**Product**
An automatic line that folds and glues flat corrugated blanks into open fruit trays, then stacks them.

**Who needs it and why**
Growers' packhouses that now fold trays by hand. They run several tray sizes in a season, with one attendant and no resident engineer.

**Work**
- Trays 300 to 500 mm long, 200 to 380 mm wide, 125 mm deep, with cut corners; board up to 4 mm thick, blanks up to 0.5 kg.
- Blanks arrive in loose piles: at least 100 per load, up to 80 kg.
- While running: at least 900 trays an hour.
- Over a shift, with one attendant loading and unloading: at least 600 an hour.
- Change of tray size within 30 minutes.
- Stacks of at least 8 trays, handed over with their underside 650 to 850 mm above the floor.

**Site**
- Floor space 7.5 x 2.0 m; ceiling 2.8 m.
- Total mass up to 2,000 kg.
- Delivered in sections no longer than 4.2 m.
- 400 V three-phase through a 32 A IEC 60309 plug, 10 kW at most; air at 6 bar, G1/2.
- 5 to 35 °C, damp air, board dust; dry cleaning only.

**Safety**
- CE marking; electrical equipment to EN 60204-1, safety distances to ISO 13857.
- The attendant takes out stacks without shutting down the whole line.

**Business**
- 30 lines a year.
- Selling price below €150,000, ready to run one tray size.
- The maker is a packaging machine builder with turning, milling, sheet metal, welding, sawing and its own controls bench. Its suppliers cover castings, mouldings, extrusions, gears, coatings, motion parts, pneumatics and glue equipment.

# The design

**What the numbers ask for**

900 trays an hour leaves 4 s a tray, so feeding, forming and stacking must overlap. The largest blank is 750 x 630 mm (tray plus two 125 mm walls each way). The heaviest load is the 80 kg pile; the fastest heavy mass is whatever forms the tray. At 30 lines a year no press tool or mould pays back. I use sawn tube, laser-cut sheet, plate work and bought motion parts.

**Down through a well, then up to the stack**

The blank lies at 800 mm and a mandrel drives it down through a forming well. Pushing it sideways through an upright well would spare ceiling height, but the blank must first be turned upright. The 2.8 m ceiling allows the vertical press: its rack stands through the roof to 2,470 mm.

The tray is released with its floor at 276 mm. A level belt at the ramp's tail height would let it drop about 180 mm. The belt under the well therefore slopes 9° down to the ramp, and the 420 mm tray drops 37 to 103 mm. One long belt to the tower would tie the cell to the ramp in transport. Two belts let the line part at the outlet.

Stacking from above would need trays delivered over a metre above the stack's base; the ramp gains only 350 mm (2,245 x sin 9°). So trays enter under the tower's deck and a lift adds each one from below. Its stroke stays 335 mm however tall the stack is.

**Getting one blank off the pile**

The pile rolls in on wheel rails that fall 1.5°. For 80 kg that is a pull of only 20 N, so the attendant may have to push. A cantilever table leaves the loading side open. Table, forks, carriage and their fittings weigh about 25 kg, so the lift needs 105 x 9.81 = 1,030 N; the belt's working pull is 1,400 N. The tipping moment is about 550 N m. Over blocks 80 mm apart on two rails that gives 3.4 kN a block, against 17.8 kN rated.

Four cups, 200 x 140 mm apart, land inside the smallest tray's floor. They lift the blank, two gates close under it, and a belt-driven pusher takes it under two hot-melt guns to the well. Cold glue is cheaper to run but would need the tray held far longer than the cycle allows.

**A ram that stops on the way**

The mandrel pauses 137 mm down while blades fold the ears, and again at 360 mm while pads press the glued ends. An air cylinder is cheaper, but it stops surely only at its ends. I choose a 1.5 kW servo with 5:1 reducer, rack and pinion.

With the largest mandrel the moving mass is about 33 kg. Returning 550 mm in 0.5 s, at no more than 1.5 m/s, takes 11 m/s², so 33 x (9.8 + 11) = 690 N. The drive gives 640 N continuously and 1,900 N at peak. At that peak the tube that carries the motor sees about 65 N/mm² in bending across its screw holes, taken as simply supported.

The mandrel's underside hangs 795 mm below the lower guide blocks. A 50 N sideways pull would bend the 20 mm aluminium ram plate 1.1 mm, more than the 0.5 mm play in the well. A 60 x 20 mm rib screwed along it brings this below 0.1 mm if the two act as one.

Each press cylinder pushes 754 N on a 52 mm square pad, or 0.28 N/mm², which could crush the flutes. Its stroke therefore ends 1.5 mm into the two boards.

**Many tray sizes, little setting**

Four corner units carry the well plates, folders and presses. Right- and left-hand screws move them evenly about the centre, driven by 200 W servos. The longest move, 100 mm a corner at 15 mm/s, takes 7 s. The 4 mm lead on a 20 mm screw locks itself, so these axes need no brakes.

A self-adjusting mandrel would add screws and mass to the ram. The mandrel is a change part instead: two aluminium plates with acetal corners. One dowel centres it and a second, in a slot, keeps it square. The tower's guides are set by handwheel, because servos there would cost money for settings made only at a change of size. The paddle, lift table and rear guide in the tower are change parts too.

**Pawls that carry the stack**

Six pawls swing up as a tray's rim passes and fall back beneath it. They are milled from C45. The lift slows to 200 mm/s there so that the stack isn't thrown. With a 10 kg stack and about 12 kg of carriage it needs 216 N; its servo gives 750 N.

**A welded frame with adjustable machinery**

The cell's frame is 60 x 60 x 4 mm steel tube, sawn and welded. Bolted aluminium profile would be easier to alter but puts many joints in the ram's load path. Welding strays by up to 3 mm, so the ram's head plate and the lift columns sit on peeled shims, and their rail faces are ground. Skins are flat 1.5 mm sheet, seam welded at corners longer than our press brake. Most parts that slide against board are stainless steel, acetal or anodised aluminium, for damp air. The conveyor uses slotted extrusion, so drums, sensors and guides can be moved.

**Two safety zones and one plug**

Cell and tower have separate safety relays. Breaking the tower's front light curtain stops the stack lift and ramp and dumps the cross pusher's air. The cell finishes its tray and waits under power. Ram, pile lift and stack lift have brakes; a rod lock holds the pick head when the air is dumped.

Most leads in the cell run in a floor duct to the cabinet; the air hoses of its cylinders, folders and cups go directly to the valve island. Leads and hoses for the tower follow lidded trunking along the ramp to a single connector. To part the tower from the line, a fitter also takes off the two angles that tie it to the ramp, the guard round its inlet, the ramp's gearmotor, one earth lead and two sensor leads.

**Building and servicing it**

The frame is welded, coated and levelled first. Cabinet, well belt and mould follow, then the ram, which is shimmed until the mandrel is centred in the well. Feeder, glue unit, ramp and tower come next; doors and covers close it. Double doors on both sides and a front flap reach the mechanisms. The mandrel comes off with three screws.

**Check against the brief**

- *Tray sizes:* met for 420 x 300 mm; the change parts for other sizes are still to be drawn. Mould and guides cover 300 to 500 by 200 to 380 mm. Trays narrower than about 230 mm need a thicker rear guide, so that they stand on four pawls and not on two.
- *Pile:* met. 500 mm holds 125 blanks of 4 mm, and the lift carries 80 kg.
- *900 an hour running:* to be tested. The well is slowest: 2.65 s of forming steps, 0.5 s for the return and about 0.35 s for the blank's last run under the mandrel. That makes 3.5 s, or about 1,030 an hour. Reaching 3 s needs shorter steps.
- *600 an hour over a shift:* to be tested. Allowing 10 s to remove each ten-tray stack and 90 s to load each pile gives about 690.
- *Size change in 30 minutes:* to be tested; I estimate 20.
- *Stack:* met. Ten trays stand below the full-stack sensor, with their underside at 725 mm.
- *Space:* met. 6.76 x 1.80 m over handwheel, sockets and buttons, 2.50 m high over the mast's hood.
- *Sections:* met; the longest is 3.75 m.
- *Mass:* estimated at 1,660 kg, to be weighed.
- *Supply:* met on ratings. Motors, glue heating and controls add up to 8.2 kW. The mould's 0.8 kW is idle while trays run, which leaves 2.6 kW of the 10 kW for motor losses. Plug and air inlet are as asked.
- *Environment:* to be tested, above all board dust on pawls and sensors.
- *CE and standards:* to be assessed. Through the tower's bare 42 mm vent holes an arm would reach the pawls and the rising stack, so closed polycarbonate sheets lie behind them; the tower is open at the top and needs no air through its walls. The cell's vent guards have 8 mm slots, and the cabinet lid needs a key. The mast moves above the roof, about 700 mm in from the front, and its top sinks into the roof's slot, where it could shear fingers. A closed hood, welded to the roof, therefore covers its whole travel, with 30 mm to spare for an overrun into the ram's buffers. It ends at 2,503 mm, 297 mm below the ceiling.
- *Stacks out without a shutdown:* met by the two zones.
- *Price:* not costed; parts and hours must be priced against the €150,000 before release. Change-part mandrels, hand-set guides, hand loading and unloading, and the absence of dedicated tooling serve it.

Some weak spots stay open. Piles enter only 211 mm above the floor, so they need a low trolley, which the buyer has yet to agree to. The attendant reaches up to 700 mm in for the narrowest stack. I must ask the buyer whether that suits his people; if not, the tower needs a powered outlet. Trays lift off the belt at the dip and the crest, so three sensors stand on 15 mm risers. A powered stack outlet would raise the shift rate, at a price.

design.py (build123d, millimetres) builds the pieces and their assembly, and ends with product, the parts list, where each made piece names the folder of its shop programs. Its other words: bodies: what moves as one, the first standing still; joins: how the copies of a body hold; joints: a tree, each at 0 in the pose drawn; stops: copies that meet at the end of a range; loops: pins that close a linkage; couples: gears, screws, belts and cables; cables: drawn only; order: each copy with the way it comes from, and how far; show: about six seconds of the product at work; carries: the load of its use; yearly: how many are made in a year; spec: the ratings, loads, sizes and flows of such a product; drives: what moves each axis; tools: tool points with their payload. Part 1 of 6:

FILE: design.py
"""Tray forming and stacking line: feed housing, forming cell, climbing conveyor and stacking tower.

X follows the flow from the cell's outlet face, Y runs across from the middle of the line, Z is up from the floor.
Cups lift the top blank off the pile, a pusher takes it under the glue guns, and a mandrel drives it through the forming well.
Two belts carry the tray to the tower, where a lift adds it to the stack from below.
A screw is placed once, by fasten(); screw_holes() drills its hole series in the pieces that it joins.
"""

import math
from collections import defaultdict, namedtuple
from contextlib import contextmanager

from build123d import *


X, Y, Z = Vector(1, 0, 0), Vector(0, 1, 0), Vector(0, 0, 1)
BOTH = (-1, 1)
STAND, HANG = (Align.CENTER, Align.CENTER, Align.MIN), (Align.CENTER, Align.CENTER, Align.MAX)

# ==================== Sizes ====================

# Materials and finishes
STEEL, SHEET, STAINLESS, ACETAL = "mild steel S235", "steel DC01", "stainless steel 304", "acetal (POM)"
ALUMINIUM, EXTRUSION, BENT_ALUMINIUM = "aluminium 6061-T6", "aluminium 6063-T6", "aluminium 5052-H32"
WHITE, SLATE, NAVY, BLACK = "#dddcd8 paint", "#2b3244 paint", "#161b28 paint", "#111113 paint"
ZINC, BRIGHT, POLISHED, ANODISED = "zinc steel", "aluminium", "stainless steel", "#161618 anodised aluminium"

# The work: a corrugated tray with cut corners, and its blank. The line forms and stacks trays 300 to 500 long and 200 to 380 wide
TRAY_L, TRAY_W, TRAY_H, TRAY_CORNER = 420, 300, 125, 35
TRAY_NOTCH_L, TRAY_NOTCH_H = 200, 22
BOARD, BOARD_PLAY = 4, 0.5  # C flute
BLANK_L, BLANK_W, EAR_SPAN = TRAY_L + 2 * TRAY_H, TRAY_W + 2 * TRAY_H, 540

# Screws (ISO 4762, 7380, 10642, 4026), all set with medium thread-locker; clearance holes to ISO 273
SCREW_LENGTHS = (12, 16, 20, 25, 30, 35, 40, 45, 50, 55, 60)
PITCH = {4: 0.7, 5: 0.8, 6: 1, 8: 1.25, 10: 1.5, 16: 2}
CLEARANCE = {4: 4.5, 5: 5.5, 6: 6.6, 8: 9, 10: 11, 16: 17.5}
COUNTERBORE = {4: 8, 5: 9.5, 6: 11, 8: 15, 10: 18}
CAP_HEAD = {4: (7, 3), 5: (8.5, 4), 6: (10, 5), 8: (13, 6), 10: (16, 8)}  # across, key
BUTTON_HEAD = {4: (7.6, 2.2, 2.5), 5: (9.5, 2.75, 3), 6: (10.5, 3.3, 4), 8: (14, 4.4, 5)}  # across, high, key
FLAT_HEAD = {4: (9, 2.5), 5: (11.2, 3), 6: (13.4, 4)}  # across, key
RIVET_NUTS = {4: (6, 9, 4.5), 5: (7, 10.5, 5.5), 6: (9, 13, 6.5), 8: (11, 15, 8)}  # hole, length as set, thread length
RIVET_NUT_HEAD, LOCK_WASHER_T = 1.5, 2.5
SHIM, THICK_WASHER_T, SETTING_HOLE = 3.5, 4, 14  # peeled shims and wide holes take up the 3 by which a welded frame strays
DOWEL_D, DOWEL_L, DOWEL_OUT = 8, 20, 8  # ISO 2338
KEY = {12: (4, 1.5), 14: (5, 2), 20: (6, 2.5), 25: (8, 3)}  # DIN 6885: width, height over the shaft
KEY_PLAY, SEAT_FIT = 0.3, 0.02  # over a key; under a bearing's outer ring (N7)
PIVOT_D, PIVOT_HOLE, PIVOT_THREAD = 8, 8.3, 9  # ISO 7379 shoulder screws with an M6 thread

# Profile rails: rail width and height, screw, counterbore depth; block height, width, length, hole pitches along and across
Guide = namedtuple("Guide", "w h screw sunk top block_w block_l along across")
GUIDES = {20: Guide(20, 17.5, 5, 8.5, 30, 44, 77.5, 36, 32), 25: Guide(23, 22, 6, 9, 40, 48, 84, 35, 35)}
RAIL_SCREW_PITCH = 120  # every second hole of the 60 pitch

# Buffer stops, by size of rail: width, height, thickness of the pad and of its steel block; screw, its length and pitch
Buffer = namedtuple("Buffer", "w h pad back screw screw_l pitch")
BUFFERS = {20: Buffer(44, 28, 10, 16, 6, 30, 24), 25: Buffer(48, 38, 16, 20, 8, 40, 26)}
BUFFER_GAP, BUFFER_BULGE = 0.5, 4  # from the rail's end; room under the pad

# Cell and feed housing, over the frame; the skins lie outside it
HALF_W, SKIRT_Z, ROOF_Z = 870, 80, 1950
SHOULDER_X, SHOULDER_Z = -160, 1550
CELL_X, REAR_BEVEL = -2220, 60
FEED_X, FEED_Z = -3650, 925
SKIN = 1.5  # flat skins, seam welded and ground at the corners, which are longer than the brake
SKIN_Y = HALF_W + SKIN
SHOULDER_ANGLE = math.degrees(math.atan2(-SHOULDER_X, ROOF_Z - SHOULDER_Z))
OUTLET_W, OUTLET_Z = 950, 505
VENT_D, VENT_STEP = 42, 42.5  # holes on every second point of a square grid
Field = namedtuple("Field", "middle bottom columns rows odd")
SIDE_VENTS, UPPER_VENTS, LOWER_VENTS = Field(-900, 168, 31, 5, 0), Field(530, 570, 13, 5, 1), Field(657.5, 145, 7, 7, 0)
VENT_GUARD, GRILLE_SLOT, GRILLE_WEB = 2, (105, 8), 6  # finger guards behind the fields, with slots to ISO 13857
ROOF_FAN_X, ROOF_FAN = -1250, (225, 80)  # draws heat and glue fume out
STOP_BUTTON_AT, RESET_BUTTON_AT, BUTTON_HOLE = (590, 480), (-180, 755), 22.5  # IEC 60947-5-1 cut-out
LAMP_X, LAMP_Z, LAMP_W, LAMP_H, LAMP_T = -790, 1770, 250, 290, 12
BEACON_X, BEACON_Y, BEACON_L, BEACON_W, BEACON_H = -1065, -770, 430, 20, (115, 60)
LID_WINDOW, LID_BAYS, LID_PANE, LEDGER = (-3450, -2450, -520, 520), 4, 8, 20
SCREEN_AT, SCREEN_SIZE = (-1900, 1350), (270, 210)  # touch screen on the far side

# Frame
TUBE, SMALL_TUBE = (60, 60, 4), (25, 25, 2)
T, SMALL = TUBE[0], SMALL_TUBE[0]
SIDE_Y, INNER_Y, SILL_Z = HALF_W - T / 2, HALF_W - T, SKIRT_Z + T / 2
FLOOR_Z = SKIRT_Z + T  # top of the sills
FRONT_X, MID_X, REAR_X, END_X = -T / 2, -1600, CELL_X + T / 2, FEED_X + T / 2
TOP_Z, BRIDGE_Z, HINGE_TUBE_Z, GUN_TUBE_Z, PICK_TUBE_Z = ROOF_Z - T / 2, 1520, 1465, 1000, (975, 1200)
BEARER_Y, BEARER_TOP = 405, 792
TRACK_TUBE_X, BELT_STUB_X, STUB_CAP = (-3400, -2600), (-860, -460), (6, 120)
FOOT_X, FOOT_D, FOOT_STUD, FOOT_PAD = (-30, -1600, -3450), 60, 100, (36, 16)
EARTH_BOSS, EARTH_BOSS_Y = (20, 20, 10), 510

# Doors: each opening as from, to, bottom, top
DOOR_GAP, DOOR_DEPTH, DOOR_PIVOT, LUG_T, DOOR_BAR_W, TAG_RISE = 3, 25, 12, 8, 50, 14
DOOR_SWING = 2 * math.degrees(math.atan2(DOOR_PIVOT + DOOR_GAP, DOOR_PIVOT))  # until its face meets the jamb
CELL_DOORS, FEED_DOORS = (-1545, -255, 570, 1438), (-3554, -2230, 168, 775)
LOADING_DOOR = (-350, 350, 168, 720)  # in the end wall, in line with the wheel rails
DOOR_WINDOW = (100, 545, 780, 1332)  # from the middle of the pair
FLAP_W, FLAP_Z, FLAP_WINDOW = 1460, (900, 1434), (-630, 630, 1010, 1350)
FLAP_HINGE_Y, FLAP_HINGE_L, FLAP_HANDLE_Y, FLAP_HANDLE_Z, FLAP_SWING = 530, 84, 375, 955, 85
KNUCKLE_R, LEAF_W, LEAF_T, LEAF_SCREW = 7, 22, 4, 16
FLAP_AXIS_Z = FLAP_Z[1] - DOOR_GAP / 2
FLAP_FRAME_Z, FLAP_TOP_BAR_T = (FLAP_Z[0] + 20, FLAP_AXIS_Z - LEAF_SCREW), 10
FLAP_BAR_W, FLAP_SWITCH_DEPTH = 70, SMALL + DOOR_DEPTH  # the flap's tag sits on the back of its stiffener
STRUT_Y, STRUT_FOOT, STRUT_HEAD = 690, (-45, 875), (-25, 1255)  # x, z of the gas struts' pins
STRUT_LUG_T = 10
FLAP_FRAME_Y = STRUT_Y + STRUT_LUG_T + SMALL
PANE, PANE_LAP = 5, 15  # panes and lenses are bonded with acrylic foam tape 1.1 thick, on which they can grow; it is not drawn
HANDLE_L, HANDLE_PITCH = 115, 90

# Servo gearmotors: flange, bolt circle, screw, pilot, shaft, shaft length, reducer length, motor square
Servo = namedtuple("Servo", "flange circle screw pilot shaft shaft_l gear_l square")
SERVO_60, SERVO_80, SERVO_130 = Servo(60, 52, 5, 40, 14, 35, 75, 60), Servo(90, 100, 6, 80, 20, 40, 95, 80), Servo(120, 130, 8, 110, 25, 72, 125, 130)
MOULD_MOTOR_L, PUSH_MOTOR_L, STACK_MOTOR_L, RAM_MOTOR_L = 95, 130, 165, 215

# Belt axes: HTD 8M belts 20 wide on 24-tooth pulleys
BELT_PITCH, PULLEY_TEETH, BELT_W, BELT_Z = 8, 24, 20, 5
PULLEY_PITCH_R = BELT_PITCH * PULLEY_TEETH / math.tau
PULLEY_R, BELT_BACK = 29.9, 2.2  # the belts are drawn without their teeth
PULLEY_Z, PULLEY_FLANGE_D, PULLEY_KEY_Z = (3.5, 26.5), 66, 5
PLATE_T, GRINDING_STOCK = 12, 0.5
AXIS_PLATE = CARRIAGE_T = PLATE_T - GRINDING_STOCK  # the faces that carry rails and blocks are ground
CLAMP_L, CLAMP_END = 66, 68  # the clamp of a lift ends its stroke so far from the pulley
SWITCH_H, SWITCH_GAP, FLAG = 10, 2, 20
COLUMN_W, COLUMN_RAIL_Y, COLUMN_SCREW_Y, BLOCK_PITCH = 240, 70, 100, 80

# Guided compact cylinder 40 x 40 of the presses and gates
PRESS_STROKE, PRESS_BODY, PRESS_BODY_Z = 40, 56, (-105, -15)
PRESS_HOLES = ((-19, 24), (19, 96))  # blind threads in the end caps, beyond the ends of the bore
PRESS_RODS = ((-20, -20), (20, -20))  # the guide rods run in the corners, outside the bore
AIR_BAR = 6

# Forming well
WELL_X, BLANK_Z = -780, 800
MOULD_TUBE_Z = 410
LENGTH_RANGE, WIDTH_RANGE = (-60, 90), (-50, 50)  # of each corner; the mould opens past the largest tray, to clear a jam

# The four twin-screw slides that set the mould
SLIDE_END, SLIDE_Y, SLIDE_T, SLIDE_RAIL_L, SLIDE_SPAN = 520, (-40, 125), 20, 820, 470
SCREW_Y, SCREW_Z, SCREW_D, SCREW_LEAD, SCREW_SHOULDER = 70, 21, 20, 4, 442
NUT_L, NUT_W, NUT_H, NUT_PITCH = 40, 56, 38, 38
SLIDE_BEARING, BEARING_BLOCK = (15, 28, 7), (70, 39, 16)  # 6902
SLIDE_SEAT = (SLIDE_BEARING[1] - SEAT_FIT, SLIDE_BEARING[2])
COUPLING_X, COUPLING_L, COUPLING_D, SERVO_PLATE_T = 470, 44, 30, 10
BEAM_Y, BEAM_NUT_Y, CORNER_BLOCK_PITCH = 290, 265, 120
WIDTH_SLIDE_Z = MOULD_TUBE_Z + T / 2 + SLIDE_T
BEAM_Z = WIDTH_SLIDE_Z + GUIDES[25].top + SLIDE_T

# A corner unit, measured outward from the tray's corner
CORNER_Z, CORNER_T, WELL_T = BEAM_Z + GUIDES[25].top, 20, 4
WELL_BACK = BOARD_PLAY + WELL_T
SIDE_PLATE_U, SIDE_PLATE_W, SIDE_PLATE_Z = -87.5, 75, (470, 778)
END_PLATE_V, END_PLATE_W, END_PLATE_Z = -65, 60, (560, 640)
LIP_R, LIP_ANGLE, LIP_L = 40, 75, 48
FOLDER_AT, FOLDER_BODY, FOLDER_H, FOLDER_SHAFT, FOLDER_RISER = (-40, 40), 72, 110, 12, 45
BLADE_Z, BLADE_H = 755, 30  # so high that an end flap has passed under the blades before it stands upright
PAD, PAD_T, PRESS_BITE = 52, 10, 1.5  # a pad's stroke ends so far into the two boards
STRIPPER_T, STRIPPER_W, STRIPPER_TIP_Z, STRIPPER_ROOT, STRIPPER_CLAMP_T = 0.5, 24, 410, 26, 1.5
STRIPPER_REACH, STRIPPER_FOOT = 8.5, 15  # inward of the tray's side; the foot spans the whole rim

# Ram, whose rack stands through the roof, and the mandrel, a change part for each size of tray
RAM_STROKE, MANDREL_Z, MANDREL_PLATE, SEGMENT_H, SEGMENT_T, MANDREL_CORNER = 550, 830, 12, 98, 25, 29
MANDREL_U, MANDREL_V = TRAY_L / 2 - 2 * BOARD, TRAY_W / 2 - BOARD - BOARD_PLAY  # ear and flap lie at each end, one wall at each side
MANDREL_SCREWS, MANDREL_DOWEL_Y, RAM_RIB = ((0, -45), (0, 45), (25, 0)), 72, (60, 20)
DOWEL_SLOT = (11, DOWEL_D + 0.1)  # one dowel centres the mandrel; the other, in this slot, only keeps it square
RAM_T, RAM_W, RAM_Z = 20, 170, (MANDREL_Z + 2 * MANDREL_PLATE + SEGMENT_H, 1900)
RAM_RAIL_Y, RAM_RAIL_L, RAM_RAIL_Z, RAM_BLOCK_Z = 55, 880, 1467, (1625, 1860)
RAM_FLAG_Z = 1685
HEAD_X, HEAD_T, HEAD_W, HEAD_Z = WELL_X - RAM_T / 2 - GUIDES[25].top, 15 - GRINDING_STOCK, 260, (985, 1945)
BRIDGE_X, MOTOR_TUBE_X = HEAD_X - HEAD_T - SHIM - T / 2, -560
MAST_TOP, SPINE_X, SPINE_T, SPINE_Z = 2470, WELL_X + RAM_T / 2, 12, 1700
MODULE, RACK, RACK_TEETH, PINION_TEETH, BACKLASH = 4, 40, 54, 18, 0.3
RACK_X, PINION_R = SPINE_X + SPINE_T, MODULE * PINION_TEETH / 2
MAST_HOOD, HOOD_X, HOOD_ROOM = (100, 100, 3), (SPINE_X + RACK_X + RACK) / 2, 30  # room for an overrun into the ram's buffers
PINION_X, PINION_Z = RACK_X + RACK - MODULE + PINION_R, MAST_TOP - 48 * math.pi * MODULE
RAM_MOTOR_Y, RAM_MOTOR_PLATE, MOTOR_FOOT, MOTOR_FOOT_SCREWS, SETTING = 40, 12, (80, 140), (24, 100), 6

# Pile lift
PILE_X, PILE_TOP, PILE_H, PILE_STROKE = WELL_X - 1300, 706, 150, 600
LOADING_RISE = 42  # the lower switch stops the table so far above the end of its stroke, in line with the wheel rails
LIFT_Y, LIFT_PLATE_Z, LIFT_MOTOR_Z, LIFT_SPAN, LIFT_RAIL_L, LIFT_RAIL_Z = 590, (85, 940), 880, 92 * BELT_PITCH, 764, 497
LIFT_TUBE_Y = LIFT_Y + AXIS_PLATE + SHIM + T / 2
WHEEL_TOP, TABLE_RAIL_L, TABLE_RISE = 35, 480, 179
TABLE_Z, TABLE, FORK_X, FORK_DEPTH, FORK_HEEL = PILE_TOP - PILE_H - WHEEL_TOP, (540, 440, 5), 110, 60, 160
WHEEL_RAIL_X, WHEEL_RAIL_Y = (-3560, -2440), (-180, 0, 180)
TRACK_FALL, WEDGE_H = 1.5, 36  # degrees: a pile up to 500 high rolls from the loading door to its stops
PILE_SIDE_Y, PILE_SIDE_REACH, PILE_SIDE_SCREW_Y, PILE_FENCE_T = BLANK_W / 2 + 2, 260, 365, 2

# Pick, gates, pusher and glue. For another size of blank the rails ride with the mould;
# pile guides, gates, dogs, guns and stops are slid by hand and screwed tight
PICK_STROKE, CUP_PITCH, CUP_H, CUP_CROSS_T, PICK_PLATE_T, PICK_BODY = 150, (200, 140), 47, 12, 10, (48, 112, 210)  # the cups land on the floor of the smallest tray
PICK_X, PICK_Z = REAR_X + T / 2 + PICK_PLATE_T + PICK_BODY[0] / 2, PILE_TOP + PICK_STROKE + CUP_H + CUP_CROSS_T
LEDGE_Y, LEDGE, LEDGE_T, GATE_L = BLANK_W / 2 + 5, 30, 3, 740
GATE_LEDGE, GATE_FENCE, GATE_FLARE, GATE_SLIDE_T, GATE_SCREWS = 25, (8, 22), 20, 8, (84, 24)
GATE_AXIS_Z, GATE_CRANK = BEARER_TOP - T - GATE_SLIDE_T - PRESS_BODY / 2, 8
PICK_RODS, ROD_LOCK_Z, ROD_LOCK_L = ((0, -39), (0, 39)), 38, 30
RAIL_MITRE, HOLD_DOWN, HOLD_DOWN_GAP, SKID_L = 60, (480, 20), 2 * BOARD, 385
RAIL_LIP, RAIL_POST_X, RAIL_POST, RAIL_FOOT_T = 17, 490, (50, 20), 5
RAIL_POST_Y, RAIL_POST_Z = BEAM_Y + SLIDE_Y[0] - RAIL_POST[1] / 2, (BEAM_Z - SLIDE_T + 1, BLANK_Z - LEDGE_T - RAIL_FOOT_T)
BLANK_RAIL_X = (PILE_X + GATE_L / 2 + 10, WELL_X + RAIL_POST_X + 80)
PILE_GUIDE_X, PILE_GUIDE_SCREWS, DOG_SCREWS = PILE_X + BLANK_L / 2 + 2, (-22, 22), (30, 50)
PUSH_STROKE, PUSH_RAIL_Y, PUSH_RAIL_L, PUSH_BELT_Y, PUSH_SPAN, PUSH_BED_Y = 1400, -425, 1700, -515, 207 * BELT_PITCH, (-570, -375)
ARM_W, ARM_BLOCK_PITCH, ARM_Z = 60, 160, BEARER_TOP + SHIM + AXIS_PLATE + GUIDES[20].top
DOG_Y, DOG_T, DOG_DIP = 70, 5, 20  # the dogs reach so far below the track, for a warped blank
PUSH_HOME = WELL_X - BLANK_L / 2 - PUSH_STROKE - ARM_W / 2
PUSH_MOTOR_X = PUSH_HOME + (PUSH_STROKE - PUSH_SPAN) / 2
GUN_Y, GUN_RAIL_L, MELTER_AT, MELTER = 95, 420, (-2300, -635), (460, 290, 330)
GUN_INSULATOR = (44, 40, 10)

# Conveyors: the tail drum's x and z, and the distance between the drums
RAMP_TAIL, RAMP_L, RAMP_ANGLE = (-130, 65), 2245, 9  # its head reaches under the tray that stands at the tower's stop
WELL_BELT_TAIL, WELL_BELT_L = (-1060, 218), 850  # it falls from under the well to the ramp's tail, as steeply as that climbs
PROFILE, SLOT_LIP, CORE_D = 40, 4.3, 6.8  # 40 series, 8 mm slot
CONVEYOR_Y, FLAT_BELT_W, FLAT_BELT_T, BED_T, PROFILE_SHORT = 230, 400, 2, 2, 45
DRUM_D, DRUM_WALL, DRUM_L, DRUM_BEARING, DRUM_PLATE_T, DRUM_END = 60, 5, 410, (20, 42, 12), 15, 14  # 6004
CROWN_L, CROWN_D = 100, 59  # the drums taper toward their ends, which keeps the belts in the middle
PLUG_D, PLUG_L = 52, 30  # bored seat of a stub in the drum
DRIVE_SEAT, FLOATING_SEAT = (DRUM_BEARING[1] - SEAT_FIT, DRUM_BEARING[2]), (DRUM_BEARING[1] + SEAT_FIT, DRUM_BEARING[2] + 0.5)  # N7; H7 with end play
DRUM_PLATE_L, JACK_BLOCK, JACK_GAP = 135, (15, 15, 36), 8
OUTER_Y = CONVEYOR_Y + PROFILE / 2
JOURNAL_Z = OUTER_Y - DRUM_L / 2
GEARBOX_DEEP, DRUM_KEY_L, DRUM_KEY_DEPTH, STUB_EDGE = 56, 30, 3, 0.8
DRUM_KEYWAY_W = KEY[DRUM_END][0] - SEAT_FIT  # P9
GEARBOX_FLANGE, GEARBOX_FLANGE_T, GEARBOX_SCREWS = 112, 8, 96
LEG_X, LEG_Z, LEG_PLATE_W, LEG_PLATE_T, BRACE_Z, BRACE_D = (800, 1680), 60, 70, 6, 100, 25
SIDE_GUIDE_X, SIDE_GUIDE, GUIDE_POST_X, GUIDE_POST_H = (180, 1980), 15, (640, 1845), 39
TRAYS_ON_RAMP, TRAY_RUN = (170, 810, 1510), 450
TAIL_LINK_SCREWS, TAIL_LINK_W, DOCK_T, DOCK_LEG = ((740, 780), (70,)), 22, 4, 45  # along well belt and ramp
OUTLET_MUTING_X, INLET_MUTING_X, SENSOR_BAR_T = (655, 780), (1905, 2045, 2125, 2172), 10  # along well belt and ramp
SENSOR_RISER, RAISED_MUTING_X = (20, 15, 44), (OUTLET_MUTING_X[1], *INLET_MUTING_X[2:])  # where a tray lifts off the belt, in the dip and at the crest

# Tower, over its frame
TOWER_X, TOWER_Y, TOWER_TOP, TOWER_SILL = (1900, 2950), (-430, 550), 2100, 690
TOWER_TUBE, RING_TUBE, POST_STRIP_W = (40, 40, 3), (40, 80, 3), 145
P = TOWER_TUBE[0]
EDGE_TUBE = (30, 15, 2)
TOWER_PANEL, TOWER_DOOR = (1968, 2872, 142, 600), (-298, 352, 158, 600)
PANEL_HOLE = 8.5  # the fixed panel has pins at both ends, and its holes take up their pitch
TOWER_INLET, TOWER_PLUG_AT, TOWER_PLUG = (-320, 320, 270, 605), (290, 345), (43, 118, 99)
INLET_JAMB_Y, INLET_JAMB_W = TOWER_INLET[1] + 18, 30
TOWER_SIDE_VENTS, TOWER_REAR_VENTS = Field(5, 765, 17, 31, 0), Field(2425, 780, 21, 30, 1)
TOWER_FOOT_X = (1960, 2890)
DECK_Z, DECK_T, DECK_PLAY = 650, 6, 4
DECK_TOP = DECK_Z + DECK_T

# Stack, guides and pawls
STACK_X, STACK_Y, STACK_TRAYS = 2275, 345, 4
FULL_STACK_X = 2215
GUIDE_BAR_Z, GUIDE_BAR_T, GUIDE_BAR_Y, GUIDE_SEAT = DECK_TOP + GUIDES[25].top, 12, (-385, 490), 33
GUIDE_TOP = GUIDE_BAR_Z + GUIDE_BAR_T
GUIDE_RAIL_Y, GUIDE_RAIL_L, GUIDE_TRAVEL = (-330, 50), 300, (-120, 80)
STACK_RAIL_Y = (-390, 185)  # the tips end at the sill's inner edge, behind the front curtain's beams
STACK_RAIL_H, STACK_RAIL_PITCH, WEAR_STRIP = 60, 185, (30, 12)
SHELF_END_Y = STACK_Y - TRAY_W / 2 - GUIDE_TRAVEL[1] - 5  # what reaches under the stack ends before the widest tray
PAWL_Y, PAWL_X, PAWL_Z, PAWL_L, PAWL_TOP, PAWL_TAIL, PAWL_T, PAWL_BLOCK = {"rear": 67, "middle": -67, "front": -148}, 22, 9, 50, 8, 11.5, 9.5, (50, 18, 25)
PAWL_SWING = math.degrees(math.atan2(PAWL_TOP, PAWL_TAIL) + math.asin(PAWL_Z / math.hypot(PAWL_TOP, PAWL_TAIL)))  # until its tail meets the bar
PAWL_BORE, PAWL_SHOULDER = 8.2, 10  # loose, so that board dust cannot bind it
FUNNEL_L, FUNNEL_ANGLE, FUNNEL_T = 36, 15, 2
STACK_Z = GUIDE_TOP + PAWL_Z + PAWL_TOP
REAR_GUIDE_X, REAR_GUIDE, SLIDING_UPRIGHT_H = 2345, (100, 12), 850
HAND_SCREW_Z, WHEEL_SCREW_AT, KNOB_SCREW_AT, HAND_NUT_Z, PEDESTAL_T, PEDESTAL_PITCH, WHEEL_Z = 790, (2874, 445), (2680, -249), -99, 30, 67, 85
HANDWHEEL_D, KNOB_D, PEDESTAL_FOOT, BUSH_D = 125, 70, 14, 14
FRONT_GUIDE_T, FRONT_GUIDE_LEG, FRONT_GUIDE_BLOCK_Y = 6, 65, -85  # a wide tray comes off the ramp nose up, under the leg
STACK_STOP_AT, STACK_STOP_T = (2280, -340), 4

# Receiving table, cross pusher and stack lift. Paddle, lift table and rear guide are change parts, like the mandrel
RECEIVER_Z, RECEIVER_T, RECEIVER_X, RECEIVER_Y, PILLAR_Y, PILLAR_X = 446, 6, (2124, 2600), (-240, 190), (-185, 150), 135
TRAY_STOP, TRAY_STOP_SCREW_Y = (30, 40, 380), (-110, 60)
TRAY_STOP_X = STACK_X + (TRAY_L + TRAY_STOP[0]) / 2
CROSS_STROKE, CROSS_SPACER, CROSS_LUG_Y, PADDLE_T = 400, 26, (-150, 100), 5
CROSS_HOME = STACK_Y - TRAY_W / 2 - CROSS_STROKE
STACK_STROKE, STACK_COLUMN_X, STACK_MOTOR_Z, STACK_SPAN, STACK_GUIDE_L = 335, 2620, 135, 59 * BELT_PITCH, 500
LIFT_TABLE, LIFT_PAD, STACK_CARRIAGE_Z, STACK_BLOCK_X = (280, 260, 5), (50, 10, 150), (100, 280), 25
LIFT_TABLE_Z = RECEIVER_Z - 2

# Controls
CABINET_AT, CABINET, CABINET_T, CABINET_LIP, GASKET_T, GASKET_GAP = (-2970, 480), (1060, 555, 270), 2, 30, 3, 2
FILTER, FILTER_HOLE, FILTER_FAN_AT, OUTLET_FILTER_AT = 150, 116, (-600, 350), (570, 590)  # on the cabinet's ends
ENTRY_AT, ENTRY_PLATE, ENTRY_GRID, ENTRY_PITCH, EARTH_ENTRY_Z = (702, 468), (80, 400, 12), (3, 22), 16, 230
DRIVE_ROW_Z, CONTROL_ROW_Z, TERMINAL_Z = 555, 375, 235
UNIT_GAP = 16
DUCT_X, DUCT_Y, DUCT, RAMP_DUCT, RAMP_DUCT_X, DUCT_T = -2320, 740, (120, 60, 1900), (80, 60, 700), (535, 1390), 2  # width, depth, length
ISOLATOR_AT, MAINS_AT, AIR_INLET_AT, GLAND_HOLE, INLET_HOLE = (-700, 620), (-700, 240), (770, 620), 25.5, 55  # on the end wall
VALVE_Y, VALVE_STATIONS = 620, 8
SCREEN_BUTTONS, LOADING_BUTTONS, TOWER_BUTTONS, BUTTON_PITCH = (1940, 1150), (470, 828), (280, 700), 80  # stop button; the reset is to its left
CURTAIN, CURTAIN_L, INLET_CURTAIN_L, TOWER_CURTAIN_L, TOWER_CURTAIN_Z = 24, 380, 180, 1350, TOWER_SILL + 1
DECK_BUSH_Y, DECK_BUSH_D = -360, 12

# Cables and hoses, whose ties to the frame are left out: diameter and finish
MAINS, FEEDER, POWER, SMALL_POWER = (14, "black rubber"), (12, "black rubber"), (9, "#e8731a plastic"), (7, "#e8731a plastic")
ENCODER, CONTROL, SENSOR, BUS = (6, "#44474c plastic"), (6, "grey plastic"), (4, "black plastic"), (5, "#5b3f96 plastic")
BRANCH, MULTICORE, EARTH = (9, "black rubber"), (10, "grey plastic"), (5, "#5fae2a plastic")
AIR, AIR_MAIN, GLUE_HOSE = (6, "#2a74d4 plastic"), (10, "#2a74d4 plastic"), (22, "black rubber")
LANE, LANES_ACROSS, BEND_FACTOR = 10, 11, 3.5
CROSSING_X, CROSSING_Z, FRONT_RISER_X, REAR_RISER_X, OVERHEAD_Z, HOSE_LOOP_Y = -1530, 270, -200, -1700, 835, 560

# ==================== Shared features ====================

PIECES, PLACES, BODY_OF, HOLES = {}, defaultdict(list), {}, defaultdict(dict)
JOINS, JOINTS, STOPS, COUPLES, LOOPS, DRIVES, CABLES, STEPS = [], [], [], [], [], [], [], [[]]
Bore = namedtuple("Bore", "kind at along d depth")  # kind: plain, counterbore, countersink, tap or ream


def listed(entry):
    """Enters the piece that a make_ function builds in the parts list."""

    def enter(function):
        PIECES[function.__name__[5:].replace("_", " ").capitalize()] = {"folder": function.__name__[5:], **entry} if "bought" not in entry else entry
        return function

    return enter


def made(material, finish, **more):
    return listed({"material": material, "finish": finish, **more})


def bought(name, finish=None, grams=None, material=None, **more):
    return listed({"bought": name, **{k: v for k, v in dict(finish=finish, grams=grams, material=material).items() if v}, **more})


def wall_at(shape, hole):
    """The thickness of the material that a hole enters, measured just beside it."""
    frame = Plane(hole.at, z_dir=hole.along)
    walls = []
    for side in (frame.x_dir, frame.y_dir):
        start = hole.at + side * (hole.d / 2 + 0.3)
        runs = sorted((point - start).dot(hole.along) for point, _ in shape.find_intersection_points(Axis(start, hole.along)))
        walls += [run for run in runs if run > 0.45][:1]
    return round(max(walls), 2)


def tap_depths(shape, hole):
    """Depth of thread and of tap drill; both are the wall where the hole goes through."""
    pitch, wall = PITCH[hole.d], wall_at(shape, hole)
    thread = math.ceil(hole.depth + 2 * pitch)
    drill = math.ceil(thread + 3 * pitch)
    return (wall, wall) if wall < drill + hole.d * 0.3 + 2 else (thread, drill)


def screw_holes(part, name):
    """The hole series of every screw in the piece: clearance holes, counterbores, countersinks and tapped holes; and its dowel holes."""
    tools, threads = [], []
    for hole in HOLES[name].values():
        mouth, r, depth = Plane(hole.at, z_dir=hole.along), hole.d / 2, hole.depth
        if hole.kind == "countersink":
            tools.append(Solid.make_cone(r, 0, r, mouth))
            continue
        if hole.kind == "tap" and "bought" in PIECES[name]:
            depth = min(depth + 1.5, wall_at(part.part, hole))
            threads.append({"male": False, "d": hole.d, "pitch": PITCH[hole.d], "from": hole.at, "to": hole.at + hole.along * depth})
            depth += 0.7
        elif hole.kind == "tap":
            depth, drill = tap_depths(part.part, hole)
            if drill > depth:
                core = round(hole.d - PITCH[hole.d] + 0.01, 1) / 2
                tools += [Solid.make_cylinder(core, drill, mouth), Solid.make_cone(core, 0, core * 0.6, mouth.offset(drill))]
            else:
                depth += 0.5
        elif hole.kind == "ream":
            tools.append(Solid.make_cone(r, 0, r * 0.6, mouth.offset(depth)))
        tools.append(Solid.make_cylinder(r, depth, mouth))
    if tools:
        add(tools, mode=Mode.SUBTRACT)
    if threads:
        PIECES[name]["threads"] = [t for t in PIECES[name].get("threads", []) if t["male"]] + threads


def grid(a, b, z=0, x=0, y=0):
    """The four corners of an a x b hole pattern."""
    return [(x + i * a / 2, y + j * b / 2, z) for i in BOTH for j in BOTH]


def outline(points, radius=0):
    """A closed outline with all its corners rounded."""
    area = sum(a[0] * b[1] - a[1] * b[0] for a, b in zip(points, [*points[1:], points[0]]))
    with BuildSketch() as sketch:
        Polygon(*(points if area > 0 else points[::-1]), align=None)
        if radius:
            fillet(sketch.vertices(), radius)
    return sketch.sketch


def panel(x0, x1, y0, y1, radius=0):
    return outline([(x0, y0), (x1, y0), (x1, y1), (x0, y1)], radius)


def folded(points, t, radius):
    """Section of a bent sheet: the points trace one face, and the metal lies to the right of their run."""
    path = [Vector(*p) for p in points]
    runs = [(b - a).normalized() for a, b in zip(path, path[1:])]
    rights = [run.cross(Z) for run in (runs[0], *runs, runs[-1])]
    back = [p + (a + b) * (t / (1 + a.dot(b))) for p, a, b in zip(path, rights, rights[1:])]
    with BuildSketch() as sketch:
        add(outline([(p.X, p.Y) for p in path + back[::-1]]))
        for front, rear, a, b in zip(path[1:], back[1:], runs, runs[1:]):
            inner, outer = (front, rear) if a.cross(b).Z > 0 else (rear, front)
            fillet(sketch.vertices().sort_by_distance(inner)[0], radius)
            fillet(sketch.vertices().sort_by_distance(outer)[0], radius + t)
    return sketch.sketch


def keyed(d, play=0.0):
    """Section of a shaft with its key toward +x, or with play the bore that takes it."""
    width, height = KEY[d]
    with BuildSketch() as sketch:
        Circle(d / 2 if play else d / 2 - 0.01)
        Rectangle(d / 2 + height + play, width if play else width - 0.04, align=(Align.MIN, Align.CENTER))
    return sketch.sketch


def slots(start, end, ys, screw):
    """Slots along x, in which screws may stand anywhere from start to end."""
    with BuildSketch() as sketch:
        with Locations(*[((start + end) / 2, y) for y in ys]):
            SlotCenterToCenter(end - start, CLEARANCE[screw])
    return sketch.sketch


def plate(name, sketch, thickness, *openings):
    with BuildPart() as part:
        extrude(sketch, amount=thickness, dir=Z)
        for opening in openings:
            extrude(opening, amount=thickness, dir=Z, mode=Mode.SUBTRACT)
        screw_holes(part, name)
    return part.part


def bar(name, w, h, length):
    return plate(name, panel(-w / 2, w / 2, -h / 2, h / 2), length)


def rod(name, d, length):
    with BuildPart() as part:
        Cylinder(d / 2, length, align=STAND)
        screw_holes(part, name)
    return part.part


def tube(name, section, length, start=0, end=0):
    """Hollow section along z; a mitre tilts that end about y."""
    w, h, wall = section
    with BuildPart() as part:
        with BuildSketch(Plane.XY.offset(-w)):
            RectangleRounded(w, h, 1.5 * wall)
            RectangleRounded(w - 2 * wall, h - 2 * wall, 0.5 * wall, mode=Mode.SUBTRACT)
        extrude(amount=length + 2 * w)
        split(bisect_by=Plane.XY.rotated((0, -start, 0)), keep=Keep.TOP)
        split(bisect_by=Plane.XY.offset(length).rotated((0, -end, 0)), keep=Keep.BOTTOM)
        screw_holes(part, name)
    return part.part


def angle(name, foot, leg, width, t):
    """A bent bracket: its foot lies along +x on y = 0, its leg rises along +y at x = 0."""
    with BuildPart() as part:
        extrude(folded([(foot, 0), (0, 0), (0, leg)], t, 1.25 * t), amount=width / 2, both=True)
        screw_holes(part, name)
    return part.part


def pan(w, h, depth, t, radius):
    """A sheet with its face on z = 0 and four flanges folded back, relieved at the corners."""
    relief = radius + 2 * t
    with BuildPart() as part:
        for across, along, plane in ((w, h, Plane.XZ), (h, w, Plane.YZ)):
            section = folded([(-across / 2, -depth), (-across / 2, 0), (across / 2, 0), (across / 2, -depth)], t, radius)
            extrude(plane * section, amount=along / 2 - relief, both=True)
    return part.part


def turned(steps, edge=0.0):
    """A round piece along z from (diameter, from, to) steps, with its two ends chamfered."""
    with BuildPart() as part:
        for d, start, end in steps:
            with Locations((0, 0, start)):
                Cylinder(d / 2, end - start, align=STAND)
        if edge:
            rims = part.edges().filter_by(GeomType.CIRCLE).sort_by(Axis.Z)
            chamfer([rims[0], rims[-1]], edge)
    return part.part


def spun(points):
    """A round piece along z from its half section (radius, z)."""
    with BuildPart() as part:
        revolve((Plane.XZ * outline(points)).faces(), Axis.Z)
    return part.part


def ring(outer, bore, length, name=None):
    with BuildPart() as part:
        Cylinder(outer / 2, length, align=STAND)
        Cylinder(bore / 2, length, align=STAND, mode=Mode.SUBTRACT)
        if name:
            screw_holes(part, name)
    return part.part


def socket_screw(head, d, length, key):
    with BuildPart() as part:
        add(spun([(0, -length), (d / 2, -length), *head, (0, head[-1][1])]))
        with BuildSketch(Plane.XY.offset(head[-1][1])):
            RegularPolygon(key / 2, 6, major_radius=False)
        extrude(amount=-0.4 * d, mode=Mode.SUBTRACT)
    return part.part


def rail_section(size, play=0.0):
    w, h = GUIDES[size].w / 2 + play, GUIDES[size].h
    flank = [(w, 0), (w, 0.45 * h), (w - 2.5, 0.62 * h), (w, 0.8 * h), (w, h + play)]
    return Plane.YZ * outline(flank + [(-y, z) for y, z in flank[::-1]])


def profile_rail(name, size, length):
    with BuildPart() as part:
        extrude(rail_section(size), amount=length / 2, both=True)
        screw_holes(part, name)
    return part.part


def rail_block(size):
    guide = GUIDES[size]
    with BuildPart() as part:
        with Locations((0, 0, 5)):
            Box(guide.block_l - 26, guide.block_w, guide.top - 5, align=STAND)
            Box(guide.block_l, guide.block_w - 2, guide.top - 7, align=STAND)  # end caps and wipers
        extrude(rail_section(size, 0.05), amount=guide.block_l, both=True, mode=Mode.SUBTRACT)
        screw_holes(part, f"Rail block {size}")
    return part.part


# ==================== Pieces ====================

# ---- Standard parts

RAIL_20 = "profile rail and carriage 20, standard, cut to length, 17.8 kN"
RAIL_25 = "profile rail and carriage 25, standard, cut to length, 26.5 kN"
PIVOT_THREADS = [{"male": True, "d": 6, "pitch": 1, "from": [0, 0, 0], "to": [0, 0, -PIVOT_THREAD]}]


def make_cap_screw(d, length):
    across, key = CAP_HEAD[d]
    return socket_screw([(d / 2, 0), (across / 2, 0), (across / 2, d)], d, length, key)


def make_button_screw(d, length):
    across, high, key = BUTTON_HEAD[d]
    return socket_screw([(d / 2, 0), (across / 2, 0), (across / 2, 0.2 * high), (across / 4, high)], d, length, key)


def make_flat_screw(d, length):
    across, key = FLAT_HEAD[d]
    return socket_screw([(d / 2, (d - across) / 2), (across / 2, 0)], d, length, key)


def make_set_screw(d, length):
    return socket_screw([(d / 2, 0)], d, length, d / 2)


def shoulder_screw(shoulder):
    r = PIVOT_D / 2 - 0.02
    return socket_screw([(3, 0), (r, 0), (r, shoulder), (6.5, shoulder), (6.5, shoulder + 5.5)], 6, PIVOT_THREAD, 4)


def bought_rivet_nut(d, grams):
    _, length, thread = RIVET_NUTS[d]
    threads = [{"male": False, "d": d, "pitch": PITCH[d], "from": [0, 0, thread - length], "to": [0, 0, -length]}]
    return bought(f"blind rivet nut M{d}, countersunk head, sheet 1.5-4.5, steel", ZINC, grams, "zinc steel", threads=threads)


def rivet_nut(d):
    hole, length, thread = RIVET_NUTS[d]  # as set, but without its knurl and the fold behind the wall
    return spun([(hole / 2 + RIVET_NUT_HEAD, 0), (hole / 2, -RIVET_NUT_HEAD), (hole / 2, -length), (d / 2, -length), (d / 2, thread - length), (d / 2 + 0.4, thread - length), (d / 2 + 0.4, 0)])


@bought_rivet_nut(4, 1.1)
def make_rivet_nut_4():
    return rivet_nut(4)


@bought_rivet_nut(5, 1.6)
def make_rivet_nut_5():
    return rivet_nut(5)


@bought_rivet_nut(6, 3.6)
def make_rivet_nut_6():
    return rivet_nut(6)


@bought_rivet_nut(8, 5.4)
def make_rivet_nut_8():
    return rivet_nut(8)


@bought("wedge lock washer M6, glued pair, 6.5 x 13.5 x 2.5", ZINC, 2, "zinc steel")
def make_lock_washer():
    return ring(13.5, 6.5, LOCK_WASHER_T)


@bought("thick washer DIN 7349 M8, 8.4 x 21 x 4", ZINC, 9, "zinc steel")
def make_thick_washer():
    return ring(21, 8.4, THICK_WASHER_T)


@bought("laminated shim washer 9 x 22, peeled to suit in steps of 0.05", POLISHED, 9, "stainless steel")
def make_shim():
    return ring(22, 9, SHIM)


@bought(f"ISO2338 {DOWEL_D}x{DOWEL_L}")
def make_dowel():
    return turned([(DOWEL_D, 0, DOWEL_L)], 0.8)


@bought(RAIL_20, "ground steel", 300, "bearing steel")
def make_rail_block_20():
    return rail_block(20)


@bought(RAIL_25, "ground steel", 510, "bearing steel")
def make_rail_block_25():
    return rail_block(25)


# ---- Frame and skins of the cell


def vents(field, side=1):
    """Hole centres of a perforated field."""
    left = side * field.middle - (field.columns - 1) * VENT_STEP / 2
    return [(left + i * VENT_STEP, field.bottom + j * VENT_STEP) for j in range(field.rows) for i in range(field.columns) if (i + j) % 2 == field.odd]


def skin(name, sketch, openings=(), perforation=(), cutouts=()):
    """A flat skin with rectangular openings, vent holes and round (x, y, d) cut-outs."""
    with BuildPart() as part:
        with BuildSketch():
            add(sketch)
            for opening in openings:
                add(panel(*opening), mode=Mode.SUBTRACT)
            for x, y, d in cutouts:
                with Locations((x, y)):
                    Circle(d / 2, mode=Mode.SUBTRACT)
            if perforation:
                with Locations(*perforation):
                    Circle(VENT_D / 2, mode=Mode.SUBTRACT)
        extrude(amount=SKIN)
        screw_holes(part, name)
    return part.part


def cross_tube(name):
    return tube(name, TUBE, 2 * INNER_Y)


@made(STEEL, WHITE)
def make_sill():
    return tube("Sill", TUBE, -FEED_X)


@made(STEEL, WHITE)
def make_front_post():
    return tube("Front post", TUBE, SHOULDER_Z - FLOOR_Z)


@made(STEEL, WHITE)
def make_cell_post():
    return tube("Cell post", TUBE, ROOF_Z - T - FLOOR_Z)


@made(STEEL, WHITE)
def make_end_post():
    return tube("End post", TUBE, FEED_Z - T - FLOOR_Z)


@made(STEEL, WHITE)
def make_shoulder_strut():
    return tube("Shoulder strut", TUBE, (ROOF_Z - T - SHOULDER_Z) / math.cos(math.radians(SHOULDER_ANGLE)), -SHOULDER_ANGLE, -SHOULDER_ANGLE)


@made(STEEL, WHITE)
def make_roof_rail():
    return tube("Roof rail", TUBE, SHOULDER_X + T / 2 * math.tan(math.radians(SHOULDER_ANGLE)) - REAR_X, 45, -SHOULDER_ANGLE)


@made(STEEL, WHITE)
def make_lid_rail():
    return tube("Lid rail", TUBE, CELL_X - FEED_X)


@made(STEEL, WHITE)
def make_side_rail():
    return tube("Side rail", TUBE, FRONT_X - MID_X - T)


@made(STEEL, WHITE)
def make_cross_tube():
    return cross_tube("Cross tube")


@made(STEEL, WHITE)
def make_cover_tube():
    return cross_tube("Cover tube")


@made(STEEL, WHITE)
def make_track_tube():
    return cross_tube("Track tube")


@made(STEEL, WHITE)
def make_belt_stub():
    return tube("Belt stub", TUBE, INNER_Y - OUTER_Y - STUB_CAP[0])


@made(STEEL, WHITE)
def make_stub_cap():
    return bar("Stub cap", STUB_CAP[0], T, STUB_CAP[1])


@made(STEEL, WHITE)
def make_earth_boss():
    return bar("Earth boss", *EARTH_BOSS)  # its face is masked


@made(STEEL, WHITE)
def make_guide_tube():
    return cross_tube("Guide tube")


@made(STEEL, WHITE)
def make_mould_tube():
    return cross_tube("Mould tube")


@made(STEEL, WHITE)
def make_gun_tube():
    return cross_tube("Gun tube")


@made(STEEL, WHITE)
def make_pick_tube():
    return cross_tube("Pick tube")


@made(STEEL, WHITE)
def make_bridge_tube():
    return cross_tube("Bridge tube")


@made(STEEL, WHITE)
def make_hinge_tube():
    return cross_tube("Hinge tube")


@made(STEEL, WHITE)
def make_motor_tube():
    return cross_tube("Motor tube")


@made(STEEL, WHITE)
def make_inlet_tube():
    return cross_tube("Inlet tube")


@made(STEEL, WHITE)
def make_feed_bearer():
    return tube("Feed bearer", TUBE, MID_X - END_X - T / 2)


@made(STEEL, WHITE)
def make_well_bearer():
    return tube("Well bearer", TUBE, -MID_X - 10)


@made(STEEL, WHITE)
def make_lift_bearer():
    return tube("Lift bearer", TUBE, MID_X - END_X)


@made(STEEL, WHITE)
def make_lift_sill():
    return tube("Lift sill", TUBE, MID_X - TRACK_TUBE_X[1] - T)


@made(STEEL, WHITE)
def make_duct_stub():
    return tube("Duct stub", TUBE, INNER_Y - LIFT_TUBE_Y - T / 2)


@made(STEEL, WHITE)
def make_guide_stub():
    return tube("Guide stub", TUBE, PILE_SIDE_REACH + T / 2)


@made(STEEL, WHITE)
def make_track_wedge():
    length = TRACK_TUBE_X[1] + T / 2 - WHEEL_RAIL_X[0]
    return plate("Track wedge", outline([(0, 0), (length, 0), (length, WEDGE_H - length * math.tan(math.radians(TRACK_FALL))), (0, WEDGE_H)]), PLATE_T)


@made(STEEL, WHITE)
def make_outlet_header():
    return tube("Outlet header", SMALL_TUBE, 2 * INNER_Y)


@made(STEEL, WHITE)
def make_outlet_jamb():
    return tube("Outlet jamb", SMALL_TUBE, OUTLET_Z - SKIRT_Z)


@made(STEEL, WHITE)
def make_foot_pad():
    side, t = FOOT_PAD
    return bar("Foot pad", side, side, t)


def levelling_foot(base, d, height):
    with BuildPart() as part:
        add(spun([(0, 0), (base / 2, 0), (base / 2, 6), (0.8 * d, 22), (d / 2, 22), (d / 2, height), (0, height)]))
        with BuildSketch(Plane.XY.offset(22)):
            RegularPolygon(0.75 * d, 6, major_radius=False)
        extrude(amount=9)
    return part.part


@bought("levelling foot M16, plated steel base 60, 800 kg", "chrome", 360, "zinc steel", threads=[{"male": True, "d": 16, "pitch": 2, "from": [0, 0, 31], "to": [0, 0, FOOT_STUD]}])
def make_levelling_foot():
    return levelling_foot(FOOT_D, 16, FOOT_STUD)


def thin_nut(d, across):
    with BuildPart() as part:
        with BuildSketch():
            RegularPolygon(across / 2, 6, major_radius=False)
            Circle(d / 2, mode=Mode.SUBTRACT)
        extrude(amount=d / 2)
    return part.part


@bought("ISO4035 M16")
def make_foot_nut():
    return thin_nut(16, 24)


def side_outline():
    return outline([(FEED_X, SKIRT_Z), (0, SKIRT_Z), (0, SHOULDER_Z), (SHOULDER_X, ROOF_Z), (CELL_X + REAR_BEVEL, ROOF_Z), (CELL_X, ROOF_Z - REAR_BEVEL), (CELL_X, FEED_Z), (FEED_X, FEED_Z)])


def button_holes(station):
    """Cut-outs for a stop button and its reset button."""
    x, z = station
    return [(x, z, BUTTON_HOLE), (x - BUTTON_PITCH, z, BUTTON_HOLE)]


def grille(w, h):
    """Finger-safe slots along x that fill w x h."""
    longest, width = GRILLE_SLOT
    columns, rows = math.ceil(w / (longest + GRILLE_WEB)), int(h // (width + GRILLE_WEB))
    with BuildSketch() as sketch:
        with GridLocations(w // columns, width + GRILLE_WEB, columns, rows):
            Rectangle(w // columns - GRILLE_WEB, width)
    return sketch.sketch


@made(SHEET, WHITE)
def make_near_skin():
    return skin("Near skin", side_outline(), [CELL_DOORS, FEED_DOORS], vents(SIDE_VENTS), [(*RESET_BUTTON_AT, BUTTON_HOLE), (LAMP_X, LAMP_Z, 20)])


@made(SHEET, WHITE)
def make_far_skin():
    (x, z), (w, h) = SCREEN_AT, SCREEN_SIZE
    screen = (x - w / 2 + 20, x + w / 2 - 20, z - h / 2 + 20, z + h / 2 - 20)
    return skin("Far skin", side_outline(), [CELL_DOORS, FEED_DOORS, screen], vents(SIDE_VENTS), [(-x, z, d) for x, z, d in button_holes(SCREEN_BUTTONS)])  # like the near side


@made(SHEET, WHITE)
def make_front_skin():
    openings = [(-FLAP_W / 2, FLAP_W / 2, *FLAP_Z), (-OUTLET_W / 2, OUTLET_W / 2, 0, OUTLET_Z)]
    perforation = [p for field in (UPPER_VENTS, LOWER_VENTS) for side in BOTH for p in vents(field, side)]
    return skin("Front skin", panel(-SKIN_Y, SKIN_Y, SKIRT_Z, SHOULDER_Z), openings, perforation, [(*STOP_BUTTON_AT, BUTTON_HOLE)])


@made(SHEET, WHITE)
def make_shoulder_skin():
    return skin("Shoulder skin", panel(-SKIN_Y, SKIN_Y, 0, math.hypot(SHOULDER_X, ROOF_Z - SHOULDER_Z)))

@made(SHEET, WHITE)
def make_rear_skin():
    return skin("Rear skin", panel(-SKIN_Y, SKIN_Y, 0, ROOF_Z - REAR_BEVEL - FEED_Z))


@made(SHEET, WHITE)
def make_bevel_skin():
    return skin("Bevel skin", panel(-SKIN_Y, SKIN_Y, 0, REAR_BEVEL * math.sqrt(2)))


@made(SHEET, WHITE)
def make_end_skin():
    cutouts = [(*ISOLATOR_AT, BUTTON_HOLE), (*MAINS_AT, INLET_HOLE), (*AIR_INLET_AT, GLAND_HOLE), *button_holes(LOADING_BUTTONS)]
    return skin("End skin", panel(-SKIN_Y, SKIN_Y, SKIRT_Z, FEED_Z), [LOADING_DOOR], cutouts=cutouts)


@made(SHEET, WHITE)
def make_roof():
    mast = (SPINE_X - 15, RACK_X + RACK + 6, -RACK / 2 - 6, RACK / 2 + 6, 4)
    outlet = Pos(ROOF_FAN_X, 0) * grille(ROOF_FAN[0] - 40, ROOF_FAN[0] - 40)
    return plate("Roof", panel(CELL_X + REAR_BEVEL, SHOULDER_X, -SKIN_Y, SKIN_Y), SKIN, panel(*mast), Pos(BEACON_X, BEACON_Y) * Circle(8), outlet)


@made(STEEL, WHITE)
def make_mast_hood():
    """Covers the mast's whole travel above the roof."""
    return tube("Mast hood", MAST_HOOD, MAST_TOP + HOOD_ROOM - ROOF_Z - SKIN)


@made(STEEL, WHITE)
def make_hood_cap():
    w, h, wall = MAST_HOOD
    return plate("Hood cap", panel(-w / 2, w / 2, -h / 2, h / 2, 1.5 * wall), wall)


def lid_ribs():
    x0, x1 = LID_WINDOW[:2]
    return [x0 - P / 2 + k * (x1 - x0 + P) / LID_BAYS for k in range(LID_BAYS + 1)]


@made(SHEET, WHITE)
def make_feed_lid():
    bays = [(a + P / 2, b - P / 2, *LID_WINDOW[2:], 10) for a, b in zip(lid_ribs(), lid_ribs()[1:])]
    return skin("Feed lid", panel(FEED_X - SKIN, CELL_X - 2, -SKIN_Y, SKIN_Y), bays)


@made(STEEL, WHITE)
def make_lid_rib():
    return tube("Lid rib", TOWER_TUBE, 2 * INNER_Y - 10)  # carries the pane, and a fitter who kneels on it


@made(STEEL, WHITE)
def make_lid_ledger():
    return bar("Lid ledger", LEDGER, LEDGER, LID_WINDOW[1] - LID_WINDOW[0] + 2 * P)  # the ribs' ends lie on it


def vent_guard(name, field, slotted=True):
    w, h = ((count - 1) * VENT_STEP + VENT_D + 6 for count in (field.columns, field.rows))
    openings = [grille(w - 2 * GRILLE_WEB, h - GRILLE_WEB)] if slotted else []
    return plate(name, panel(-w / 2, w / 2, -h / 2, h / 2), VENT_GUARD, *openings)


@made(SHEET, BLACK)
def make_side_vent_guard():
    return vent_guard("Side vent guard", SIDE_VENTS)


@made(SHEET, BLACK)
def make_upper_vent_guard():
    return vent_guard("Upper vent guard", UPPER_VENTS)


@made(SHEET, BLACK)
def make_lower_vent_guard():
    return vent_guard("Lower vent guard", LOWER_VENTS)


@made("PC", "black plastic")
def make_tower_side_vent_guard():
    return vent_guard("Tower side vent guard", TOWER_SIDE_VENTS, slotted=False)  # the tower is open at the top


@made("PC", "black plastic")
def make_tower_rear_vent_guard():
    return vent_guard("Tower rear vent guard", TOWER_REAR_VENTS, slotted=False)


# ---- Doors, flap and windows

TINTED = "#2a2420 smoked glass"
FLAP_HINGE = "butt hinge 84 x 44, die-cast zinc, black"
GAS_STRUT = "gas spring with eyes 8/19, stroke 180, 150 N"


def leaves(opening):
    """The two halves of a double door's opening, which share one gap."""
    x0, x1, z0, z1 = opening
    return (x0, (x0 + x1 + DOOR_GAP) / 2, z0, z1), ((x0 + x1 - DOOR_GAP) / 2, x1, z0, z1)


def middle(opening):
    return (opening[0] + opening[1]) / 2, (opening[2] + opening[3]) / 2


def door(name, opening, window=None):
    x0, x1, z0, z1 = opening
    with BuildPart() as part:
        add(pan(x1 - x0 - 2 * DOOR_GAP, z1 - z0 - 2 * DOOR_GAP, DOOR_DEPTH, SKIN, SKIN))
        if window:
            extrude(Pos(*middle(opening)).inverse() * panel(*window, 6), amount=SKIN, dir=-Z, mode=Mode.SUBTRACT)
        screw_holes(part, name)
    return part.part


def door_window(side):
    x = middle(CELL_DOORS)[0]
    return (*sorted(x + side * v for v in DOOR_WINDOW[:2]), *DOOR_WINDOW[2:])


def pane(name, window, t=PANE):
    w, h = (window[1] - window[0]) / 2 + PANE_LAP, (window[3] - window[2]) / 2 + PANE_LAP
    return plate(name, panel(-w, w, -h, h, 10), t)


@made(SHEET, SLATE)
def make_left_cell_door():
    return door("Left cell door", leaves(CELL_DOORS)[0], door_window(-1))


@made(SHEET, SLATE)
def make_right_cell_door():
    return door("Right cell door", leaves(CELL_DOORS)[1], door_window(1))


@made(SHEET, SLATE)
def make_left_feed_door():
    return door("Left feed door", leaves(FEED_DOORS)[0])


@made(SHEET, SLATE)
def make_right_feed_door():
    return door("Right feed door", leaves(FEED_DOORS)[1])


@made(SHEET, SLATE)
def make_loading_door():
    return door("Loading door", LOADING_DOOR)


@made("PC", TINTED)
def make_door_pane():
    return pane("Door pane", DOOR_WINDOW)


@made("PC", TINTED)
def make_flap_pane():
    return pane("Flap pane", FLAP_WINDOW)


@made("PC", TINTED)
def make_lid_pane():
    return pane("Lid pane", LID_WINDOW, LID_PANE)


def door_bar(name, opening, width=DOOR_BAR_W):
    """Stiffens the skin above and below an opening, and carries the hidden pivots and the switch."""
    return bar(name, width, LUG_T, opening[1] - opening[0])


@made(STEEL, WHITE)
def make_cell_door_bar():
    return door_bar("Cell door bar", CELL_DOORS)


@made(STEEL, WHITE)
def make_feed_door_bar():
    return door_bar("Feed door bar", FEED_DOORS)


@made(STEEL, WHITE)
def make_loading_door_bar():
    return door_bar("Loading door bar", LOADING_DOOR)


@made(STEEL, WHITE)
def make_flap_bar():
    return door_bar("Flap bar", FLAP_WINDOW, FLAP_BAR_W)


@bought("shoulder screw 8 x 5, M6, 12.9", "blackened steel", 9, "alloy steel 12.9", threads=PIVOT_THREADS)
def make_door_pin():
    return shoulder_screw(5)


@bought("nylon spacer washer 8.4 x 16 x 3", "black plastic", 0.5, "PA6")
def make_door_washer():
    return ring(16, 8.4, DOOR_GAP)


@bought("coded safety door switch for one or two leaves, with holding magnet, 24 V, 2 channels, 40 N", "#d8b400 plastic", 70)
def make_door_switch():
    return plate("Door switch", panel(-32, 32, 0, 20, 2), 22)


@bought("coded door tag with steel keeper, passive", "#d8b400 plastic", 15, "PA6")
def make_door_tag():
    return bar("Door tag", 24, 14, DOOR_DEPTH - SKIN)


@bought("low pull handle 115, black polyamide, M4 inserts", "black plastic", 25, "PA6")
def make_handle():
    with BuildPart() as part:
        extrude(panel(-HANDLE_L / 2, HANDLE_L / 2, -11, 11, 5), amount=12)
        chamfer(part.faces().sort_by(Axis.Z)[-1].edges(), 2)
        with Locations((0, -8, 0)):
            Box(70, 16, 8, align=STAND, mode=Mode.SUBTRACT)  # finger recess
        screw_holes(part, "Handle")
    return part.part


@made(SHEET, SLATE)
def make_flap():
    return skin("Flap", panel(DOOR_GAP - FLAP_W / 2, FLAP_W / 2 - DOOR_GAP, FLAP_Z[0] + DOOR_GAP, FLAP_Z[1] - DOOR_GAP, 2), [(*FLAP_WINDOW, 6)])


@made(STEEL, SLATE)
def make_flap_stiffener():
    return tube("Flap stiffener", SMALL_TUBE, 2 * FLAP_FRAME_Y)  # in place of flanges longer than the brake


@made(STEEL, SLATE)
def make_flap_stile():
    return tube("Flap stile", SMALL_TUBE, FLAP_FRAME_Z[1] - FLAP_FRAME_Z[0] - SMALL)


@made(STEEL, SLATE)
def make_flap_top_bar():
    return bar("Flap top bar", FLAP_TOP_BAR_T, SMALL, 2 * FLAP_FRAME_Y)


def strut_lug(name, reach):
    return plate(name, outline([(0, -15), (reach + 11, -11), (reach + 11, 11), (0, 15)], 2), STRUT_LUG_T)


@made(STEEL, WHITE)
def make_frame_strut_lug():
    return strut_lug("Frame strut lug", STRUT_FOOT[1] - BEARER_TOP - T)


@made(STEEL, SLATE)
def make_flap_strut_lug():
    return strut_lug("Flap strut lug", -STRUT_HEAD[0])


def hinge_leaf(name, side, knuckles, pin):
    """A leaf toward side along y, lying on z = 0; the pin runs along x."""
    with BuildPart() as part:
        extrude(panel(-FLAP_HINGE_L / 2, FLAP_HINGE_L / 2, side * (KNUCKLE_R + 1), side * LEAF_W, 2), amount=LEAF_T)
        for x, length in knuckles:
            with Locations((x, 0, KNUCKLE_R + 1)):
                Cylinder(KNUCKLE_R, length, rotation=(0, 90, 0))
            with Locations((x, side * (KNUCKLE_R - 1), 0)):
                Box(length, 8, LEAF_T, align=STAND)
        with Locations((0, 0, KNUCKLE_R + 1)):
            Cylinder(3 if pin else 3.05, FLAP_HINGE_L, rotation=(0, 90, 0), mode=Mode.ADD if pin else Mode.SUBTRACT)
        screw_holes(part, name)
    return part.part


@bought(FLAP_HINGE, "black paint", 75, "zinc")
def make_fixed_leaf():
    return hinge_leaf("Fixed leaf", 1, [(side * 3 * FLAP_HINGE_L / 8, FLAP_HINGE_L / 4) for side in BOTH], True)
